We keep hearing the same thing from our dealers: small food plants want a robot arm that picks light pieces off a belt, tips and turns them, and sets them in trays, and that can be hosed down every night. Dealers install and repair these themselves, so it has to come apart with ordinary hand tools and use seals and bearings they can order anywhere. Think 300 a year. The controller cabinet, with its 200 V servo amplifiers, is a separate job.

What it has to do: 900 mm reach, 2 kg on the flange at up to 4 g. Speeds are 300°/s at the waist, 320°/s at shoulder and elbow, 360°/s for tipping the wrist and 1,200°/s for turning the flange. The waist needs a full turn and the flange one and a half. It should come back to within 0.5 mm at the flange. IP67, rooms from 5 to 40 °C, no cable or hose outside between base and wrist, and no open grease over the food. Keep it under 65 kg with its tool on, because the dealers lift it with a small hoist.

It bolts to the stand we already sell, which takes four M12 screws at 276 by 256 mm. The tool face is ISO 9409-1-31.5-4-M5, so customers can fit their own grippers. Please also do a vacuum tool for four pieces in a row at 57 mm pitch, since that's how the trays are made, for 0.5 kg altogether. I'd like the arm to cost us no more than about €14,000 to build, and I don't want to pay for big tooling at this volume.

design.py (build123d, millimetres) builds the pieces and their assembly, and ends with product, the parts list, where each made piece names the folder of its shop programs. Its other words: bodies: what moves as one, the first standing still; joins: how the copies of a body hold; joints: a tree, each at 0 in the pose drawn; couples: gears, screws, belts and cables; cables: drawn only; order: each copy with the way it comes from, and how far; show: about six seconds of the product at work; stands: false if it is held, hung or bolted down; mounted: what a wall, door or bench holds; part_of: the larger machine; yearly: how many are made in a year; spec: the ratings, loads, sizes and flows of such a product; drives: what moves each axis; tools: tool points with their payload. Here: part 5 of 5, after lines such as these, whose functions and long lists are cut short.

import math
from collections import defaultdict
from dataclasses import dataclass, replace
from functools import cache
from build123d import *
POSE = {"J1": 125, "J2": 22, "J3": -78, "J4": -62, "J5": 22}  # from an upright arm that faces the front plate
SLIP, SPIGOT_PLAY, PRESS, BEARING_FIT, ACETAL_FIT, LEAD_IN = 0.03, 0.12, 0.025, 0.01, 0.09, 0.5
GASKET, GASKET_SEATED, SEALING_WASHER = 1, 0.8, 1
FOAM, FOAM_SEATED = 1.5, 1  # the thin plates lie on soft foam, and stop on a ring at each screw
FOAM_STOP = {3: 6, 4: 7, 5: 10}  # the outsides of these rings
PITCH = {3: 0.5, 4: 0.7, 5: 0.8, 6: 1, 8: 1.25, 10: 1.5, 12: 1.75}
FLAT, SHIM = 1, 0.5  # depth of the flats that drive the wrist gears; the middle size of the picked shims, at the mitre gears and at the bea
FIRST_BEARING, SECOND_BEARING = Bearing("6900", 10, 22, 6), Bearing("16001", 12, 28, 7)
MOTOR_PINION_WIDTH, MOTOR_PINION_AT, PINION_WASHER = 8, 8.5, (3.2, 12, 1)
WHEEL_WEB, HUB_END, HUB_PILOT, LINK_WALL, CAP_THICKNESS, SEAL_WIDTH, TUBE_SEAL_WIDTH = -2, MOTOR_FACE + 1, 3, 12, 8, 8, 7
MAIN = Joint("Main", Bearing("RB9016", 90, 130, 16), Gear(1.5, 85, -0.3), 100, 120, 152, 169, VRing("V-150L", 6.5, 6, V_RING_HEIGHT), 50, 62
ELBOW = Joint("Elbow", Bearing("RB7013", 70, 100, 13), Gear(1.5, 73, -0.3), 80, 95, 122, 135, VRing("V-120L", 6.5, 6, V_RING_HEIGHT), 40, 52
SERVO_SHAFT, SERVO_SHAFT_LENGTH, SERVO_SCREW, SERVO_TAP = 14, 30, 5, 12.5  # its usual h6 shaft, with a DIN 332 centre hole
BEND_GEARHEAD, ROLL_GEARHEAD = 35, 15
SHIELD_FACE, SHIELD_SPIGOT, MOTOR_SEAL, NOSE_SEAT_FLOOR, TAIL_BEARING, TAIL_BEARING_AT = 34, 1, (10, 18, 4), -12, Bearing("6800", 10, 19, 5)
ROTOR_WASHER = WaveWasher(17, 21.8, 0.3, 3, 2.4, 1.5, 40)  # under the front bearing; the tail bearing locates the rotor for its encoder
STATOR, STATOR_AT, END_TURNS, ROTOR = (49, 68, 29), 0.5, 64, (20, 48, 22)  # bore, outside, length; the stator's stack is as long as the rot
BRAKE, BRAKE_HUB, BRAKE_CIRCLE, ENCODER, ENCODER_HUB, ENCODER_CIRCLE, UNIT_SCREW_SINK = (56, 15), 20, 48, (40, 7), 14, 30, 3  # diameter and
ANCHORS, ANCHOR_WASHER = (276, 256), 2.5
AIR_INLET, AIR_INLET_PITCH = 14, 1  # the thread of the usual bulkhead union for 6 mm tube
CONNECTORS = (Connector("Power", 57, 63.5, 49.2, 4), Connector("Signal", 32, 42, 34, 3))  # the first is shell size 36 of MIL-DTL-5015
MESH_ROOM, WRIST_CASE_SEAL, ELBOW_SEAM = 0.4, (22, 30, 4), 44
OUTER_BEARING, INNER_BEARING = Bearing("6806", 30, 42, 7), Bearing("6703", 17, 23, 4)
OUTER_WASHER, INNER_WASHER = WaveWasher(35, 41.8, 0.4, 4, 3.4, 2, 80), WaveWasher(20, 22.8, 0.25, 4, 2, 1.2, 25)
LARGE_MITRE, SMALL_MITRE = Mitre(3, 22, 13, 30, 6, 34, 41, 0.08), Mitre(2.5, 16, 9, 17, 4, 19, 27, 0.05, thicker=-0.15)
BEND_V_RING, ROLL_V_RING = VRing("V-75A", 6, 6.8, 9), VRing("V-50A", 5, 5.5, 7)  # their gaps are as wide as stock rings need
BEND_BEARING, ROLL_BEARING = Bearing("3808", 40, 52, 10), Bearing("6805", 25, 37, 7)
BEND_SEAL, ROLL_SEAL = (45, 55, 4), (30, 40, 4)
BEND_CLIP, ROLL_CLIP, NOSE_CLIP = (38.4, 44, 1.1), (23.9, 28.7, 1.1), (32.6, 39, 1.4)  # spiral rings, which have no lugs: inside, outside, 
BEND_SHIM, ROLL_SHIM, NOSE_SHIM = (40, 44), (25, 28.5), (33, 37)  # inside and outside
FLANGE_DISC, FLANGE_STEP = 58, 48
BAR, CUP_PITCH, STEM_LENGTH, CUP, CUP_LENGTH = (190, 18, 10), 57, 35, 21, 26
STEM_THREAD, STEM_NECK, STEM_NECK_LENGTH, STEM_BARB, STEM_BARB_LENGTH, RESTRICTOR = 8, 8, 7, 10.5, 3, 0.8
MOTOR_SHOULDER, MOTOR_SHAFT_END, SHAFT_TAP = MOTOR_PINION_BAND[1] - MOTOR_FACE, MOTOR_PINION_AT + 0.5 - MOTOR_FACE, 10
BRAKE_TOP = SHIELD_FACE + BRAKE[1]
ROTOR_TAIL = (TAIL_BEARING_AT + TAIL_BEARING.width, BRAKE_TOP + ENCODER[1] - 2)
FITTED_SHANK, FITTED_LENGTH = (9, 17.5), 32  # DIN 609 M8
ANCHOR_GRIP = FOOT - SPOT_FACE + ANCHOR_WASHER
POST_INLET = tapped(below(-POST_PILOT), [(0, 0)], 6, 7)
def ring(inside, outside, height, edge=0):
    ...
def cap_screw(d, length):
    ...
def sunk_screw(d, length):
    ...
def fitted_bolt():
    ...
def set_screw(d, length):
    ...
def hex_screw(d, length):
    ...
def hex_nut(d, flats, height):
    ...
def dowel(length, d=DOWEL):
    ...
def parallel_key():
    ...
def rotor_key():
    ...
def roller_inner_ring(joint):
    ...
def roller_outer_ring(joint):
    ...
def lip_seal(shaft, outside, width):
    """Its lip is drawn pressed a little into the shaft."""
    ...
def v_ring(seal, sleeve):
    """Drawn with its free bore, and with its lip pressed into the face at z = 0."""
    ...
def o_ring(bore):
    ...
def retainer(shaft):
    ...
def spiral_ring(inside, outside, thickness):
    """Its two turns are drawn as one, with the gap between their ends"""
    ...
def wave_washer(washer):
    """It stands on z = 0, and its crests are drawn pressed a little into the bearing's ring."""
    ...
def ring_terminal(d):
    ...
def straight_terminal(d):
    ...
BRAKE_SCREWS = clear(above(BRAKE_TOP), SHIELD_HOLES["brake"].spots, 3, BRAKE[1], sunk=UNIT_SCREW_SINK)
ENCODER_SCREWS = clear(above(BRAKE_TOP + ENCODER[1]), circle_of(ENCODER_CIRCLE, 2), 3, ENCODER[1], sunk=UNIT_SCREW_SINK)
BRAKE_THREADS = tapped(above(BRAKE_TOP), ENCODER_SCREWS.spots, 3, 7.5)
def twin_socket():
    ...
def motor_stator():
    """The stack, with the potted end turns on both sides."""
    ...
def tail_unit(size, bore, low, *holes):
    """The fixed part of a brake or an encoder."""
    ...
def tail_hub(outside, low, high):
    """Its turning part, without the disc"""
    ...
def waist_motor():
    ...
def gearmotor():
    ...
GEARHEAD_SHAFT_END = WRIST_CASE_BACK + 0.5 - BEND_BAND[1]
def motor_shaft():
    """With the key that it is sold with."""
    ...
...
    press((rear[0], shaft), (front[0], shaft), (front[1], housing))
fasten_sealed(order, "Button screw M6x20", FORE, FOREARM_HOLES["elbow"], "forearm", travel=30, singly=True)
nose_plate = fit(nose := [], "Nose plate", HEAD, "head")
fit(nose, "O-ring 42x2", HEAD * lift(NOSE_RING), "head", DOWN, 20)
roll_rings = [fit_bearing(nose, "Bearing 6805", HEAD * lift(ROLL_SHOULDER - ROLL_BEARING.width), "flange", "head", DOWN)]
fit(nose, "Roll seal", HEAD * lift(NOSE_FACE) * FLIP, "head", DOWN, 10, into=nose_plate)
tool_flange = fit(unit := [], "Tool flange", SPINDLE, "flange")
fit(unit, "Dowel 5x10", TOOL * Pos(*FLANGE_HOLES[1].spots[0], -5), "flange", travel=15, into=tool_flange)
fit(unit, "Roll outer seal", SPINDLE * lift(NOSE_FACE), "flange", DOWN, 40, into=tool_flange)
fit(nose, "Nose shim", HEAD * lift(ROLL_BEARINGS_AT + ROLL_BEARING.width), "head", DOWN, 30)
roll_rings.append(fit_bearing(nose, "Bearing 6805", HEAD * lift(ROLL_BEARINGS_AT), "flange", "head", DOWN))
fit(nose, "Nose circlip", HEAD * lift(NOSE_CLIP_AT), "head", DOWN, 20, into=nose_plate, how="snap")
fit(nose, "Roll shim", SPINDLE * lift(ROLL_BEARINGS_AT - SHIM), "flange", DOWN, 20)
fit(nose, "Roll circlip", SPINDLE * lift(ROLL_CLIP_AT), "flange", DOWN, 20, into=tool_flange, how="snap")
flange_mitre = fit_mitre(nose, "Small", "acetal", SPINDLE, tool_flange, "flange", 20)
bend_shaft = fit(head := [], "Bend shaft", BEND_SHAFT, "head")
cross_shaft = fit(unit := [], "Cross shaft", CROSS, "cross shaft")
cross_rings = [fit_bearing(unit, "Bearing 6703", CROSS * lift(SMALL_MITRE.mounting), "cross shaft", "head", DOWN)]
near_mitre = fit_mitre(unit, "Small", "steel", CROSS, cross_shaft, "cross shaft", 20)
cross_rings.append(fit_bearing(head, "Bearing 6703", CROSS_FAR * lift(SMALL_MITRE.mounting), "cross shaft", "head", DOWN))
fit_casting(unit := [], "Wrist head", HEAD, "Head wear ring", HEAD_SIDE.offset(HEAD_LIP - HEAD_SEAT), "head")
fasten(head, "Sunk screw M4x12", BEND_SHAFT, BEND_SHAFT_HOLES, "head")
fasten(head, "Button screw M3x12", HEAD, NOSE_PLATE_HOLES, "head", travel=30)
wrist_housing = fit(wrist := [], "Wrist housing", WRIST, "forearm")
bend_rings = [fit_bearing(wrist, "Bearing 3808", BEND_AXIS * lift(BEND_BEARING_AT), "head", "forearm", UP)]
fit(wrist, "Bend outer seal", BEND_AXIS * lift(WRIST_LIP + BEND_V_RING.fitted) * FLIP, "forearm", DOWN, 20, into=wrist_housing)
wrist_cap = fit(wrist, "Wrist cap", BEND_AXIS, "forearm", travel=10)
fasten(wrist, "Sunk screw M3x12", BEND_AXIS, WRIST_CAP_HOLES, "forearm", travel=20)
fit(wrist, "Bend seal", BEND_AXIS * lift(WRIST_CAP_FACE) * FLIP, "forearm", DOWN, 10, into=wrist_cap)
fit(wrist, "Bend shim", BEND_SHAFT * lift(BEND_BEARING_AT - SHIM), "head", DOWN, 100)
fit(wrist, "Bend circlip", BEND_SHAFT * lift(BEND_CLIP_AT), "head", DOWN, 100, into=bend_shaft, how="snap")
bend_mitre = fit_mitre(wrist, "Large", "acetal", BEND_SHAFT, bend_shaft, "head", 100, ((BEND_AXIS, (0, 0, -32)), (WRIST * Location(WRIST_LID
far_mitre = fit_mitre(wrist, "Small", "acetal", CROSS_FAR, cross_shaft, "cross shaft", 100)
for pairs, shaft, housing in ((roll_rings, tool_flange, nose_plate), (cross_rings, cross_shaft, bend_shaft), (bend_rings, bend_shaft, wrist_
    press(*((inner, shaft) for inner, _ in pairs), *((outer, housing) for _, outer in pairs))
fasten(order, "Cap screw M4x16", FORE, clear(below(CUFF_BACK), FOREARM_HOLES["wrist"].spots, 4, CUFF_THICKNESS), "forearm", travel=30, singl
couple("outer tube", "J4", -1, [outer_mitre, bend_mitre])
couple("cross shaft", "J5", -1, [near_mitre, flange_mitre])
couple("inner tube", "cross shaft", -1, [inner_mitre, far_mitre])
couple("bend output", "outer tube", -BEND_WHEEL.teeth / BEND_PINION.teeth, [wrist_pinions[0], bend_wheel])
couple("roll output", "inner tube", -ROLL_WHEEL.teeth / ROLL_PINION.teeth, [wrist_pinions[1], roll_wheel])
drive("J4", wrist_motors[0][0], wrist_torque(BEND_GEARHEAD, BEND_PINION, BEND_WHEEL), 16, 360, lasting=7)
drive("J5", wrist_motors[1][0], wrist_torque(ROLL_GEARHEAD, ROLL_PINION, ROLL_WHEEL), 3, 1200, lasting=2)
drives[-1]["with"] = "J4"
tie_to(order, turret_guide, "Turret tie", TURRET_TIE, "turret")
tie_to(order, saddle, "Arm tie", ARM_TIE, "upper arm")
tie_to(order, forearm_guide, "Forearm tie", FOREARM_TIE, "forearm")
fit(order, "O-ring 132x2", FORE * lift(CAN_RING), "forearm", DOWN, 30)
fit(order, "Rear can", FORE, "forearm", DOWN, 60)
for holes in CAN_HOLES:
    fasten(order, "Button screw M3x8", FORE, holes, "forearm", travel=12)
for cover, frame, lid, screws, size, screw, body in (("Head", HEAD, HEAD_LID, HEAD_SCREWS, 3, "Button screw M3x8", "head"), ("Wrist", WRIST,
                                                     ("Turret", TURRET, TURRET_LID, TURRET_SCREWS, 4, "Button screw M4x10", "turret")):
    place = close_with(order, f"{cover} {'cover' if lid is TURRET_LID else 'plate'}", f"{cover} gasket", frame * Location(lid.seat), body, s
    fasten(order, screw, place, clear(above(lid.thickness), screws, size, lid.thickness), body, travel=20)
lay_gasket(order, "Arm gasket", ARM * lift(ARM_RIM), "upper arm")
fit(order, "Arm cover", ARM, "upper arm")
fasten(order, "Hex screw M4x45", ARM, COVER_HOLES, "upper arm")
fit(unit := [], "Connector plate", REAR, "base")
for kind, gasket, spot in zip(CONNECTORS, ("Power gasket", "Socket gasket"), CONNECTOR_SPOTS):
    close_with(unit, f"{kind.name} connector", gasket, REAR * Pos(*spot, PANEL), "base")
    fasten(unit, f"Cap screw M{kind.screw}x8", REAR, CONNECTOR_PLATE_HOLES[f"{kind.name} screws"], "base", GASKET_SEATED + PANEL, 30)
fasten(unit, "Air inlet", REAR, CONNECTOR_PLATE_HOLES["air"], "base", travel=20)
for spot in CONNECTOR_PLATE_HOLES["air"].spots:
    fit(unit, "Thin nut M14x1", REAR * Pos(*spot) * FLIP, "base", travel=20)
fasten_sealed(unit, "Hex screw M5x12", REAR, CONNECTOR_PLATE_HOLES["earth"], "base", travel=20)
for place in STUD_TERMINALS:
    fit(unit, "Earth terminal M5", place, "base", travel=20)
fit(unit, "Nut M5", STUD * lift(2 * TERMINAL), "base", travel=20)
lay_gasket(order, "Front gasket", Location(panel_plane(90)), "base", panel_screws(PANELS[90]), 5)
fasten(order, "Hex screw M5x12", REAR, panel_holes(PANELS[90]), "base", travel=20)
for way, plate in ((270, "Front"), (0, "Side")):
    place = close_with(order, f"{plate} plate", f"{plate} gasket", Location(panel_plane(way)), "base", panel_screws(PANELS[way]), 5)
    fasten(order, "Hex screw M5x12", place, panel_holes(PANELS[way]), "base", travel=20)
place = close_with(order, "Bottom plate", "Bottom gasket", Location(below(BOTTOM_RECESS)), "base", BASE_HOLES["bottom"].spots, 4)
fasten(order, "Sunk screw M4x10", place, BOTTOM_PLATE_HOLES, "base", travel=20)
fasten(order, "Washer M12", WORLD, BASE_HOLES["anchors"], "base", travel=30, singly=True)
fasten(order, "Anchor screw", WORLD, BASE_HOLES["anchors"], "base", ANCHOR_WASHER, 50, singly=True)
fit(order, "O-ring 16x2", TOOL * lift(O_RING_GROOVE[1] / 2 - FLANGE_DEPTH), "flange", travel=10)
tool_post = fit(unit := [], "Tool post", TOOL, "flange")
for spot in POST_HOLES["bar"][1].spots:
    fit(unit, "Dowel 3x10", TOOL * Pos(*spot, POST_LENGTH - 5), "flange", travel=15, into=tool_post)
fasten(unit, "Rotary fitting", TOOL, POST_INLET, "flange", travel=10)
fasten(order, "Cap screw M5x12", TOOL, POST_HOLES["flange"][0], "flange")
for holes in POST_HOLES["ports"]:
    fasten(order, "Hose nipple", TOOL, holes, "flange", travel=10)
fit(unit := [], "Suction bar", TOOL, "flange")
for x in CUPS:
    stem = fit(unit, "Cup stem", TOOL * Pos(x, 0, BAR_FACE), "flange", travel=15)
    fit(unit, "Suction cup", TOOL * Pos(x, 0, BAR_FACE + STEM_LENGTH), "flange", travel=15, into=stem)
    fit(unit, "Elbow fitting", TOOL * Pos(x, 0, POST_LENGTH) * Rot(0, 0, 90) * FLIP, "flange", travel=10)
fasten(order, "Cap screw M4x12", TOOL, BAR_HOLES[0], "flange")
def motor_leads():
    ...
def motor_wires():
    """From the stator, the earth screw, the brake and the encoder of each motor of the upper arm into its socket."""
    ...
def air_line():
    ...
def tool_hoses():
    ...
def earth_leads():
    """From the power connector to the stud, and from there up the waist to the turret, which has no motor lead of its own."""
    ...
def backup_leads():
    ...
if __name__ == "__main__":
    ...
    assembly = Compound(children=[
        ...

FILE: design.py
        *[place * piece for piece in [cap_screw(3, 16)] for place in places["Cap screw M3x16"]],  # Cap screw M3x16
        *[place * piece for piece in [cap_screw(3, 6)] for place in places["Cap screw M3x6"]],  # Cap screw M3x6
        *[place * piece for piece in [cap_screw(3, 8)] for place in places["Cap screw M3x8"]],  # Cap screw M3x8
        *[place * piece for piece in [cap_screw(4, 10)] for place in places["Cap screw M4x10"]],  # Cap screw M4x10
        *[place * piece for piece in [cap_screw(4, 12)] for place in places["Cap screw M4x12"]],  # Cap screw M4x12
        *[place * piece for piece in [cap_screw(4, 16)] for place in places["Cap screw M4x16"]],  # Cap screw M4x16
        *[place * piece for piece in [cap_screw(4, 8)] for place in places["Cap screw M4x8"]],  # Cap screw M4x8
        *[place * piece for piece in [cap_screw(5, 12)] for place in places["Cap screw M5x12"]],  # Cap screw M5x12
        *[place * piece for piece in [cap_screw(5, 35)] for place in places["Cap screw M5x35"]],  # Cap screw M5x35
        *[place * piece for piece in [cap_screw(5, 40)] for place in places["Cap screw M5x40"]],  # Cap screw M5x40
        *[place * piece for piece in [cap_screw(5, 45)] for place in places["Cap screw M5x45"]],  # Cap screw M5x45
        *[place * piece for piece in [cap_screw(6, 50)] for place in places["Cap screw M6x50"]],  # Cap screw M6x50
        *[place * piece for piece in [cell()] for place in places["Cell"]],  # Cell
        places["Cell holder"][0] * cell_holder(),  # Cell holder-1
        *[place * piece for piece in [dowel(10, 3)] for place in places["Dowel 3x10"]],  # Dowel 3x10
        *[place * piece for piece in [dowel(10)] for place in places["Dowel 5x10"]],  # Dowel 5x10
        *[place * piece for piece in [dowel(12)] for place in places["Dowel 5x12"]],  # Dowel 5x12
        *[place * piece for piece in [dowel(16)] for place in places["Dowel 5x16"]],  # Dowel 5x16
        places["Dowel 5x45"][0] * dowel(45),  # Dowel 5x45-1
        *[place * piece for piece in [dowel(50)] for place in places["Dowel 5x50"]],  # Dowel 5x50
        places["Elbow bearing inner ring"][0] * roller_inner_ring(ELBOW),  # Elbow bearing inner ring-1
        places["Elbow bearing outer ring"][0] * roller_outer_ring(ELBOW),  # Elbow bearing outer ring-1
        *[place * piece for piece in [elbow_fitting()] for place in places["Elbow fitting"]],  # Elbow fitting
        places["Elbow grease seal"][0] * lip_seal(ELBOW.land, ELBOW.seal, SEAL_WIDTH),  # Elbow grease seal-1
        places["Elbow outer seal"][0] * v_ring(ELBOW.v_ring, ELBOW.sleeve),  # Elbow outer seal-1
        places["Elbow tube seal"][0] * lip_seal(ELBOW.tube, ELBOW.tube_seal, TUBE_SEAL_WIDTH),  # Elbow tube seal-1
        places["Fitted bolt"][0] * fitted_bolt(),  # Fitted bolt-1
        *[place * piece for piece in [ring(3, FOAM_STOP[3], FOAM_SEATED)] for place in places["Gasket stop 3"]],  # Gasket stop 3
        *[place * piece for piece in [ring(4, FOAM_STOP[4], FOAM_SEATED)] for place in places["Gasket stop 4"]],  # Gasket stop 4
        *[place * piece for piece in [ring(5, FOAM_STOP[5], FOAM_SEATED)] for place in places["Gasket stop 5"]],  # Gasket stop 5
        *[place * piece for piece in [hex_screw(6, 8)] for place in places["Grease plug"]],  # Grease plug
        *[place * piece for piece in [hex_screw(4, 45)] for place in places["Hex screw M4x45"]],  # Hex screw M4x45
        *[place * piece for piece in [hex_screw(5, 12)] for place in places["Hex screw M5x12"]],  # Hex screw M5x12
        *[place * piece for piece in [hex_screw(8, 25)] for place in places["Hex screw M8x25"]],  # Hex screw M8x25
        *[place * piece for piece in [fitting(5, 4, 8, 7, NIPPLE_REACH, RESTRICTOR)] for place in places["Hose nipple"]],  # Hose nipple
        *[place * piece for piece in [roller_inner_ring(MAIN)] for place in places["Main bearing inner ring"]],  # Main bearing inner ring
        *[place * piece for piece in [roller_outer_ring(MAIN)] for place in places["Main bearing outer ring"]],  # Main bearing outer ring
        *[place * piece for piece in [lip_seal(MAIN.land, MAIN.seal, SEAL_WIDTH)] for place in places["Main grease seal"]],  # Main grease seal
        *[place * piece for piece in [v_ring(MAIN.v_ring, MAIN.sleeve)] for place in places["Main outer seal"]],  # Main outer seal
        *[place * piece for piece in [lip_seal(MAIN.tube, MAIN.tube_seal, TUBE_SEAL_WIDTH)] for place in places["Main tube seal"]],  # Main tube seal
        *[place * piece for piece in [tail_unit(BRAKE, BRAKE_HUB, SHIELD_FACE, BRAKE_SCREWS, BRAKE_THREADS)] for place in places["Motor brake"]],  # Motor brake
        *[place * piece for piece in [tail_hub(BRAKE_HUB, SHIELD_FACE + 1, BRAKE_TOP - 4)] for place in places["Motor brake hub"]],  # Motor brake hub

        *[place * piece for piece in [tail_unit(ENCODER, ENCODER_HUB, BRAKE_TOP, ENCODER_SCREWS)] for place in places["Motor encoder"]],  # Motor encoder
        *[place * piece for piece in [tail_hub(ENCODER_HUB, BRAKE_TOP + 1, ROTOR_TAIL[1])] for place in places["Motor encoder hub"]],  # Motor encoder hub
        *[place * piece for piece in [motor_plug("Motor plug")] for place in places["Motor plug"]],  # Motor plug
        *[place * piece for piece in [motor_plug("Encoder plug")] for place in places["Encoder plug"]],  # Encoder plug
        *[place * piece for piece in [ring(*ROTOR, 0.3)] for place in places["Motor rotor"]],  # Motor rotor
        *[place * piece for piece in [lip_seal(*MOTOR_SEAL)] for place in places["Motor seal"]],  # Motor seal
        *[place * piece for piece in [twin_socket()] for place in places["Motor socket"]],  # Motor socket
        *[place * piece for piece in [motor_stator()] for place in places["Motor stator"]],  # Motor stator
        *[place * piece for piece in [rotor_key()] for place in places["Rotor key"]],  # Rotor key
        places["Nose circlip"][0] * spiral_ring(*NOSE_CLIP),  # Nose circlip-1
        *[place * piece for piece in [hex_nut(AIR_INLET, 21, 7)] for place in places["Thin nut M14x1"]],  # Thin nut M14x1
        places["O-ring 108x2"][0] * o_ring(108),  # O-ring 108x2-1
        places["O-ring 112x2"][0] * o_ring(112),  # O-ring 112x2-1
        places["O-ring 132x2"][0] * o_ring(132),  # O-ring 132x2-1
        places["O-ring 68x2"][0] * o_ring(68),  # O-ring 68x2-1
        *[place * piece for piece in [parallel_key()] for place in places["Parallel key"]],  # Parallel key
        *[place * piece for piece in [ring(*PINION_WASHER)] for place in places["Pinion washer"]],  # Pinion washer
        places["Power connector"][0] * panel_connector(CONNECTORS[0]),  # Power connector-1
        places["Roll circlip"][0] * spiral_ring(*ROLL_CLIP),  # Roll circlip-1
        places["Roll gearmotor"][0] * gearmotor(),  # Roll gearmotor-1
        places["Roll gearmotor shaft"][0] * gearhead_shaft(),  # Roll gearmotor shaft-1
        places["Roll outer seal"][0] * v_ring(ROLL_V_RING, FLANGE_STEP),  # Roll outer seal-1
        places["Roll seal"][0] * lip_seal(*ROLL_SEAL),  # Roll seal-1
        *[place * piece for piece in [set_screw(6, 8)] for place in places["Set screw M6x8"]],  # Set screw M6x8
        places["Sight glass"][0] * fitting(10, 10, 14, 11, 4, 0),  # Sight glass-1
        places["Signal connector"][0] * panel_connector(CONNECTORS[1]),  # Signal connector-1
        *[place * piece for piece in [suction_cup()] for place in places["Suction cup"]],  # Suction cup
        *[place * piece for piece in [sunk_screw(3, 12)] for place in places["Sunk screw M3x12"]],  # Sunk screw M3x12
        *[place * piece for piece in [sunk_screw(4, 10)] for place in places["Sunk screw M4x10"]],  # Sunk screw M4x10
        *[place * piece for piece in [sunk_screw(4, 12)] for place in places["Sunk screw M4x12"]],  # Sunk screw M4x12
        *[place * piece for piece in [sunk_screw(4, 40)] for place in places["Sunk screw M4x40"]],  # Sunk screw M4x40
        *[place * piece for piece in [waist_motor()] for place in places["Waist motor"]],  # Waist motor
        *[place * piece for piece in [motor_shaft()] for place in places["Waist motor shaft"]],  # Waist motor shaft
        places["Wrist case seal"][0] * lip_seal(*WRIST_CASE_SEAL),  # Wrist case seal-1
        places["Cap screw M4x6"][0] * cap_screw(4, 6),  # Cap screw M4x6-1
        *[place * piece for piece in [straight_terminal(3)] for place in places["Earth terminal M3"]],  # Earth terminal M3
        places["Earth terminal M4"][0] * ring_terminal(4),  # Earth terminal M4-1
        *[place * piece for piece in [ring_terminal(5)] for place in places["Earth terminal M5"]],  # Earth terminal M5
        places["Nut M5"][0] * hex_nut(5, 8, 4.7),  # Nut M5-1
        *[place * piece for piece in [retainer(LARGE_MITRE.bore + BEARING_FIT)] for place in places["Large mitre ring"]],  # Large mitre ring
        *[place * piece for piece in [retainer(SMALL_MITRE.bore + BEARING_FIT)] for place in places["Small mitre ring"]],  # Small mitre ring
        places["Bend wheel ring"][0] * retainer(LARGE_MITRE.bore + BEARING_FIT),  # Bend wheel ring-1
        places["Roll wheel ring"][0] * retainer(SMALL_MITRE.bore + BEARING_FIT),  # Roll wheel ring-1
        *[place * piece for piece in [ring(LARGE_MITRE.bore + 0.05, LARGE_MITRE.hub, SHIM)] for place in places["Large mitre shim"]],  # Large mitre shim
        *[place * piece for piece in [ring(SMALL_MITRE.bore + 0.05, SMALL_MITRE.hub, SHIM)] for place in places["Small mitre shim"]],  # Small mitre shim
        places["Bend shim"][0] * ring(BEND_SHIM[0] + 0.05, BEND_SHIM[1], SHIM),  # Bend shim-1
        places["Roll shim"][0] * ring(ROLL_SHIM[0] + 0.05, ROLL_SHIM[1], SHIM),  # Roll shim-1
        places["Nose shim"][0] * ring(NOSE_SHIM[0], NOSE_SHIM[1] - 0.05, SHIM),  # Nose shim-1
        *[place * piece for piece in [retainer(MAIN.way + ACETAL_FIT)] for place in places["Main liner ring"]],  # Main liner ring
        places["Elbow liner ring"][0] * retainer(ELBOW.way + ACETAL_FIT),  # Elbow liner ring-1
        places["O-ring 16x2"][0] * o_ring(16),  # O-ring 16x2-1
        places["O-ring 42x2"][0] * o_ring(42),  # O-ring 42x2-1
        places["Rotary fitting"][0] * fitting(POST_INLET.d, 5, 9, 10, SWIVEL_REACH, 3),  # Rotary fitting-1
        places["Sealing washer M5"][0] * ring(5.7, 9, SEALING_WASHER),  # Sealing washer M5-1
        *[place * piece for piece in [ring(6.7, 11, SEALING_WASHER)] for place in places["Sealing washer M6"]],  # Sealing washer M6
        *[place * piece for piece in [ring(8.7, 14, SEALING_WASHER)] for place in places["Sealing washer M8"]],  # Sealing washer M8
        places["Sealing washer 9"][0] * ring(9.3, 14, SEALING_WASHER),  # Sealing washer 9-1
        *[place * piece for piece in [ring(13, 24, ANCHOR_WASHER)] for place in places["Washer M12"]],  # Washer M12
        *[place * piece for piece in [wave_washer(ROTOR_WASHER)] for place in places["Rotor wave washer"]],  # Rotor wave washer
        places["Outer tube wave washer"][0] * wave_washer(OUTER_WASHER),  # Outer tube wave washer-1
        places["Inner tube wave washer"][0] * wave_washer(INNER_WASHER),  # Inner tube wave washer-1
    ])


def made(material, finish=None, **more):
    return {"material": material, "finish": finish or material, **more}


def bought(name, finish, grams, material=None, **more):
    return {"bought": name, "finish": finish, "grams": grams, "material": material or "steel", **more}


def male(d, length, pitch=None):
    return [{"male": True, "d": d, "pitch": pitch or PITCH[d], "from": [0, 0, 0], "to": [0, 0, -length]}]


WHITE = "#f1f0ec paint"
CASTING, GEAR_STEEL, PLATE = made("aluminium A356", WHITE), made("case-hardening steel 16MnCr5", "blackened steel"), made("aluminium 6061-T6", "aluminium")
STAINLESS, SHEET, ACETAL, RUBBER = made("stainless steel 303", "stainless steel"), made("stainless steel 304", "stainless steel"), made("acetal (POM)", "white plastic"), made("rubber EPDM", "dark grey rubber")
MADE = {
    **dict.fromkeys(("Base", "Turret", "Upper arm", "Arm cover", "Elbow housing", "Forearm", "Wrist housing", "Wrist head"), CASTING),
    **dict.fromkeys(("Main wheel", "Elbow wheel", "Motor pinion", "First wheel", "First shaft", "Second wheel", "Second shaft", "Bend pinion", "Roll pinion"), GEAR_STEEL),
    **dict.fromkeys(("Bend wheel", "Roll wheel"), made("alloy steel 42CrMo4", "blackened steel")),
    **dict.fromkeys(("Waist plate", "Arm plate", "Main cap", "Elbow cap", "Wrist cap", "Outer tube", "Tool post", "Suction bar", "Motor can", "End shield"), PLATE),
    **dict.fromkeys(("Main hub", "Elbow hub"), made("stainless steel 420", "stainless steel")),
    **dict.fromkeys(("Cross shaft", "Bend shaft"), STAINLESS),
    **dict.fromkeys(("Inner tube", "Wrist plate", "Connector plate", "Cable bracket", "Cable guide", "Cable saddle", "Main wear ring", "Elbow wear ring", "Head wear ring"), SHEET),
    **dict.fromkeys(("Main liner", "Elbow liner", "Large acetal mitre", "Small acetal mitre"), ACETAL),
    **dict.fromkeys(("Power gasket", "Socket gasket", "Arm gasket"), RUBBER),
    **dict.fromkeys(("Bottom gasket", "Wrist gasket", "Head gasket", "Front gasket", "Side gasket", "Turret gasket"), made("foam", "dark grey rubber")),  # closed-cell EPDM
    **dict.fromkeys(("Large steel mitre", "Small steel mitre"), STAINLESS),
    **dict.fromkeys(("Nose plate", "Tool flange"), made("stainless steel 316", "polished stainless steel")),
    **dict.fromkeys(("Side plate", "Bottom plate", "Rear can"), made("aluminium 5052-H32", WHITE)),
    "Waist case": made("aluminium A356", "aluminium"),
    "Rotor shaft": made("steel C45", "steel"),
    "Wrist case": made("aluminium 6061-T6", WHITE),
    "Front plate": made("aluminium 5052-H32", "#626862 paint"),
    "Turret cover": made("aluminium 5052-H32", "#d9d9db paint"),
    "Head plate": made("stainless steel 304", "dark grey stainless steel"),
    "Cup stem": made("aluminium 6061-T6", "black anodised aluminium", threads=[{"male": True, "d": STEM_THREAD, "pitch": PITCH[STEM_THREAD], "from": [0, 0, -2], "to": [0, 0, -BAR[2]]}]),
    "Backup board": made("FR4", "green"),
    "Waist pinion": GEAR_STEEL,
    "Motor adapter": PLATE,
}
STANDARDS = {"Cap screw": "ISO4762", "Hex screw": "ISO4017", "Button screw": "ISO7380", "Sunk screw": "ISO10642", "Set screw": "ISO4026", "Nut": "ISO4032", "Thin nut": "ISO4035", "Dowel": "ISO2338", "Washer": "ISO7089", "O-ring": "ORING"}
# The hubs' screws are of class 12.9, all other screws of stainless A4-80. Each is set with thread locker, which also seals the tapped holes that go through.
HIGH_TENSILE = [f"Cap screw M{joint.screw}x{joint.screw_length}" for joint in (MAIN, ELBOW)]
A4 = {"finish": "stainless steel", "material": "stainless steel 316"}
MOTOR_THREAD, GEARHEAD_THREAD = ([{"male": False, "d": d, "pitch": PITCH[d], "from": [0, 0, end], "to": [0, 0, end + depth]}]
                                 for d, end, depth in ((SERVO_SCREW, -SERVO_SHAFT_LENGTH, SERVO_TAP), (3, GEARHEAD_SHAFT_END, SHAFT_TAP)))
# The housed motors are ordered with keyed and tapped shaft ends. All motors are sealed in, and cool through their flanges into the castings.
# The brakes of the waist motors hold 1.5 N m, and those of the wrist 0.32 N m: 23 N m at J4 and 7 N m at J5.
SERVO = "with oil seal, 24 V brake and absolute encoder"
BOUGHT = {
    **{piece: {"bought": f"{STANDARDS[kind]} {size}", **({} if piece in HIGH_TENSILE or kind == "O-ring" else A4)}
       for piece in places for kind, _, size in [piece.rpartition(" ")] if kind in STANDARDS},
    **{f"Bearing {b.code} {side} ring": {"bought": f"BEARING {b.code}"} for b in (FIRST_BEARING, TAIL_BEARING, ROLL_BEARING) for side in ("inner", "outer")},
    **{f"Bearing {SECOND_BEARING.code} {side} ring": bought(f"deep groove ball bearing {SECOND_BEARING.code}", "steel", grams) for side, grams in (("inner", 6), ("outer", 14))},
    **{f"Bearing {b.code} {side} ring": bought(f"sealed stainless {kind} ball bearing {b.code}-2RS", "stainless steel", grams / 2, "stainless steel")
       for b, kind, grams in ((OUTER_BEARING, "deep groove", 26), (INNER_BEARING, "deep groove", 4), (BEND_BEARING, "double row angular contact", 44)) for side in ("inner", "outer")},
    **{f"{j.name} bearing {side} ring": bought(f"crossed roller bearing {j.bearing.code}", "steel", grams / 2) for j, grams in ((MAIN, 750), (ELBOW, 350)) for side in ("inner", "outer")},
    **{f"Waist {part}": bought(f"AC servo motor 200 V 400 W 1.27 N m, 60 mm, {SERVO}", finish, grams, **more)
       for part, finish, grams, more in (("motor", "black paint", 1630, {}), ("motor shaft", "steel", 70, {"threads": MOTOR_THREAD}))},
    **{f"Motor {part}": bought("frameless servo motor 200 V 400 W 0.85 N m 4500 rpm, 68x29", finish, grams) for part, finish, grams in (("stator", "copper", 290), ("rotor", "steel", 240))},
    **{f"Motor brake{part}": bought("thin spring-applied brake 24 V 1.3 N m, 56x15", "blackened steel", grams, **more)
       for part, grams, more in (("", 200, {"threads": [{"male": False, "d": 3, "pitch": PITCH[3], "from": [*spot, BRAKE_TOP], "to": [*spot, BRAKE_TOP - BRAKE_THREADS.depth]} for spot in BRAKE_THREADS.spots]}), (" hub", 20, {}))},
    **{f"Motor encoder{part}": bought("absolute multi-turn kit encoder 5 V, 40x7", "black plastic", grams, "aluminium") for part, grams in (("", 18), (" hub", 4))},
    "Motor socket": bought("flanged twin socket for a keyed motor plug 250 V 10 A and an encoder plug", "black plastic", 12, "PA6"),
    **{f"{kind} {part}": bought(f"AC servo motor 200 V 100 W 0.2 N m, 40 mm, {SERVO}, on a sealed planetary gearbox {ratio}:1 with 3 arcmin of play", finish, grams, **more)
       for kind, ratio in (("Bend", BEND_GEARHEAD), ("Roll", ROLL_GEARHEAD))
       for part, finish, grams, more in (("gearmotor", "black paint", 850, {}), ("gearmotor shaft", "steel", 50, {"threads": GEARHEAD_THREAD}))},
    **{piece: bought(name, "black rubber", grams, "rubber NBR") for piece, name, grams in (
        ("Main grease seal", "shaft seal 100x120x8", 40), ("Elbow grease seal", "shaft seal 80x95x8", 26), ("Main tube seal", "shaft seal 50x62x7", 12), ("Elbow tube seal", "shaft seal 40x52x7", 10),
        ("Bend seal", "shaft seal 45x55x4", 5), ("Roll seal", "shaft seal 30x40x4", 4), ("Wrist case seal", "shaft seal 22x30x4", 3), ("Motor seal", "shaft seal 10x18x4", 1),
        ("Main outer seal", f"V-ring seal {MAIN.v_ring.code}", 24), ("Elbow outer seal", f"V-ring seal {ELBOW.v_ring.code}", 19), ("Bend outer seal", f"V-ring seal {BEND_V_RING.code}", 11),
        ("Roll outer seal", f"V-ring seal {ROLL_V_RING.code}", 5), ("Cable bracket grommet", "cable grommet 44x39", 2))},
    **{piece: bought(f"two-turn spiral retaining ring without lugs, {size}", "stainless steel", grams, "stainless spring steel 301", flexible=True) for piece, size, grams in (
        ("Bend circlip", "for shaft 40, 2.8x1.1", 3), ("Roll circlip", "for shaft 25, 2.4x1.1", 1.7), ("Nose circlip", "for bore 37, 3.2x1.4", 4))},
    **{piece: bought(name, "stainless steel", grams, "stainless spring steel 301", flexible=True) for piece, name, grams in (
        ("Roll wheel ring", "light retaining ring for shaft 17", 0.5), ("Bend wheel ring", "light retaining ring for shaft 30", 0.8),
        ("Small mitre ring", "light retaining ring for shaft 17", 0.5), ("Large mitre ring", "light retaining ring for shaft 30", 0.8),
        ("Main liner ring", "light retaining ring for shaft 44", 1.2), ("Elbow liner ring", "light retaining ring for shaft 34", 0.9))},
    **{f"{shaft} wave washer": bought(f"wave washer {w.inside}x{w.outside}x{w.strip}, free height {w.free}, {w.newtons} N at {w.fitted}", "stainless steel", grams, "stainless spring steel 301", flexible=True)
       for shaft, w, grams in (("Rotor", ROTOR_WASHER, 0.35), ("Outer tube", OUTER_WASHER, 1.3), ("Inner tube", INNER_WASHER, 0.2))},
    **{f"Sealing washer {d}": bought(f"bonded sealing washer {d}, with NBR lip", "stainless steel", grams, "stainless steel 316") for d, grams in (("M5", 0.3), ("M6", 0.4), ("M8", 0.6), (9, 0.6))},
    **{f"Gasket stop {d}": bought(f"shim ring {d}x{FOAM_STOP[d]}x{FOAM_SEATED}", "stainless steel", grams, "stainless steel 316") for d, grams in ((3, 0.2), (4, 0.2), (5, 0.5))},
    **{f"{kind} shim": bought(f"shim ring {inside}x{outside}, picked from 0.3 to 0.7 in steps of 0.02", "stainless steel", grams, "stainless steel")
       for kind, inside, outside, grams in (("Large mitre", LARGE_MITRE.bore, LARGE_MITRE.hub, 0.8), ("Small mitre", SMALL_MITRE.bore, SMALL_MITRE.hub, 0.2),
                                            ("Bend", *BEND_SHIM, 1), ("Roll", *ROLL_SHIM, 0.6), ("Nose", *NOSE_SHIM, 0.9))},

    **{f"{link} tie": bought("cable tie 4x1", "black plastic", 0.6, "PA6", flexible=True) for link in ("Turret", "Arm", "Forearm")},
    **{f"Earth terminal M{d}": bought(f"angled ring terminal M{d} for 1.5 mm2", "tin", 1, "copper") for d in (4, 5)},
    "Earth terminal M3": bought("ring terminal M3 for 0.5 mm2", "tin", 0.6, "copper"),
    **{f"Hex screw {size}": {"bought": f"ISO4017 {size}", **A4, "finish": "dark grey stainless steel"} for size in ("M5x12", "M8x25")},
    "Fitted bolt": bought(f"fitted bolt DIN 609 M8x{FITTED_LENGTH}", "dark grey stainless steel", 20, "stainless steel 316", threads=[{**male(8, FITTED_LENGTH)[0], "from": [0, 0, -FITTED_SHANK[1]]}]),
    "Parallel key": bought("parallel key DIN 6885 A 4x4x8", "steel", 1),
    "Rotor key": bought("parallel key DIN 6885 A 2x2x6", "steel", 0.2),
    "Pinion washer": bought("large flat washer 3.2x12x1", "steel", 0.8),
    "Grease plug": {"bought": "ISO4017 M6x8", **A4},
    "Anchor screw": bought("socket head anchor screw M12", "blackened steel", 43, threads=male(12, ANCHOR_GRIP), hosted=True),
    "Motor plug": bought("keyed motor plug 250 V 10 A", "black plastic", 3, "PA6"),
    "Encoder plug": bought("keyed encoder plug 30 V 2 A", "black plastic", 3, "PA6"),
    "Power connector": bought("flanged socket MIL-DTL-5015 36-52 with cord grip, 52 poles, 500 V 13 A, IP67", "stainless steel", 260, "aluminium"),
    "Signal connector": bought("flanged socket with cord grip, 55 poles, 60 V 5 A, IP67", "stainless steel", 100, "aluminium"),
    "Air inlet": bought("bulkhead push-in union M14x1 with sealing ring, for 6 mm tube", "stainless steel", 22, "stainless steel", threads=male(AIR_INLET, AIR_INLET_BACK, AIR_INLET_PITCH)),
    "Sight glass": bought("sight glass M10 with sealing ring", "stainless steel", 9, "stainless steel", threads=male(10, 10)),
    "Hose nipple": bought(f"push-in fitting M5 for 4 mm tube, with a {RESTRICTOR} mm restrictor", "stainless steel", 3, "stainless steel", threads=male(5, 4)),
    "Rotary fitting": bought("rotary push-in fitting M6 for 6 mm tube", "stainless steel", 9, "stainless steel", threads=male(POST_INLET.d, 5)),
    "Elbow fitting": bought("swivel elbow fitting M5 for 4 mm tube", "stainless steel", 5, "stainless steel", threads=male(5, 4)),
    "Suction cup": bought("bellows suction cup 20", "#8e1a1a rubber", 3, "silicone"),
    "Board spacer": bought("spacer 6x3.2x8", "white plastic", 0.2, "PA6"),
    "Cell holder": bought("battery clip holder 6 V, four places in series, with leads", "black plastic", 14, "PP"),
    "Cell": {"bought": "CELL AA"},
}

# Electrics. The controller's cabinet is left out: 480 V, breaker, eight amplifiers, the vacuum ejector with its valve, and the two-channel
# circuit by which the stop button and the guard's door cut the amplifiers and drop the brakes.
#   200 V three-phase from one amplifier a motor, 8.5 A peak at 400 W, 3 A at 100 W: power connector, orange lead (3 + earth, 0.5 mm2), motor's power plug.
#   24 V 0.3 A for each of the eight brakes, from the brake relays: a pair in the same orange lead. That takes 48 poles, and the earth stud one more.
#   5 V 0.1 A and the serial pair of each of the eight encoders: signal connector, green shielded lead, motor's encoder plug.
#   6 V from four cells, through the fuse and diode of the backup board, to the backup pole of the signal connector, where the green leads take it up: red leads.
#   Earth: power connector, stud on the connector plate, turret, by the green and yellow leads; base, upper arm and forearm through their motors' leads.
#   In each motor of the upper arm, a green and yellow wire takes the earth from the plastic socket to a screw in the can, whose corners bear bare on the gear plate.
#   Vacuum for the cups, 60 kPa: one air inlet, blue line, rotary fitting, tool post, four hoses. The other inlet keeps the housing 10 kPa above the room.
# All leads are torsion cable. Between the connectors' clamps and the three ties they are free to twist over 550 mm at J1, 320 mm at J2 and 540 mm at J3,
# which is at most 360 degrees a metre, at the very ends of J2's travel. Where they cross, they are drawn without lying over each other
product = {
    "name": "Five-axis food picking robot",
    "yearly": 300,
    "part_of": "picking line",
    "pieces": {**{piece: {"folder": piece.lower().replace(" ", "_"), **kind} for piece, kind in MADE.items()}, **BOUGHT},
    "bodies": dict(bodies),
    "joins": joins,
    "joints": hinges,
    "couples": couples,
    "drives": drives,
    "tools": [{"on": tool_flange, "at": point(TOOL), "payload_kg": 2}],
    "cables": [*motor_leads(), *motor_wires(), air_line(), *tool_hoses(), *backup_leads(), *earth_leads()],
    "order": order,
    "stands": False,
    "mounted": [base],
    "show": [{"move": {name: angle - POSE[name] for name, angle in zip(POSE, angles)}, "seconds": seconds} for angles, seconds in (
        ((-35, 25, 100, 55, -140), 1.6), ((-35, 33, 103, 44, -140), 0.5), ((-35, 25, 100, 55, -140), 0.5), ((45, 25, 100, 55, 140), 1.1),
        ((45, 33, 103, 44, 140), 0.5), ((45, 25, 100, 55, 140), 0.5), (tuple(POSE.values()), 1.5))],
    # The mass is 55 kg and the suction bar; the load is the 2 kg payload on the flange, sped up at 4 g against its weight.
    "spec": {"grams": 55400, "ip": 67, "mates": [[tool_flange, "PCD 31.5"]], "loads": [{"on": tool_flange, "newtons": 100, "way": [0, 0, -1], "at": point(TOOL)}]},
}
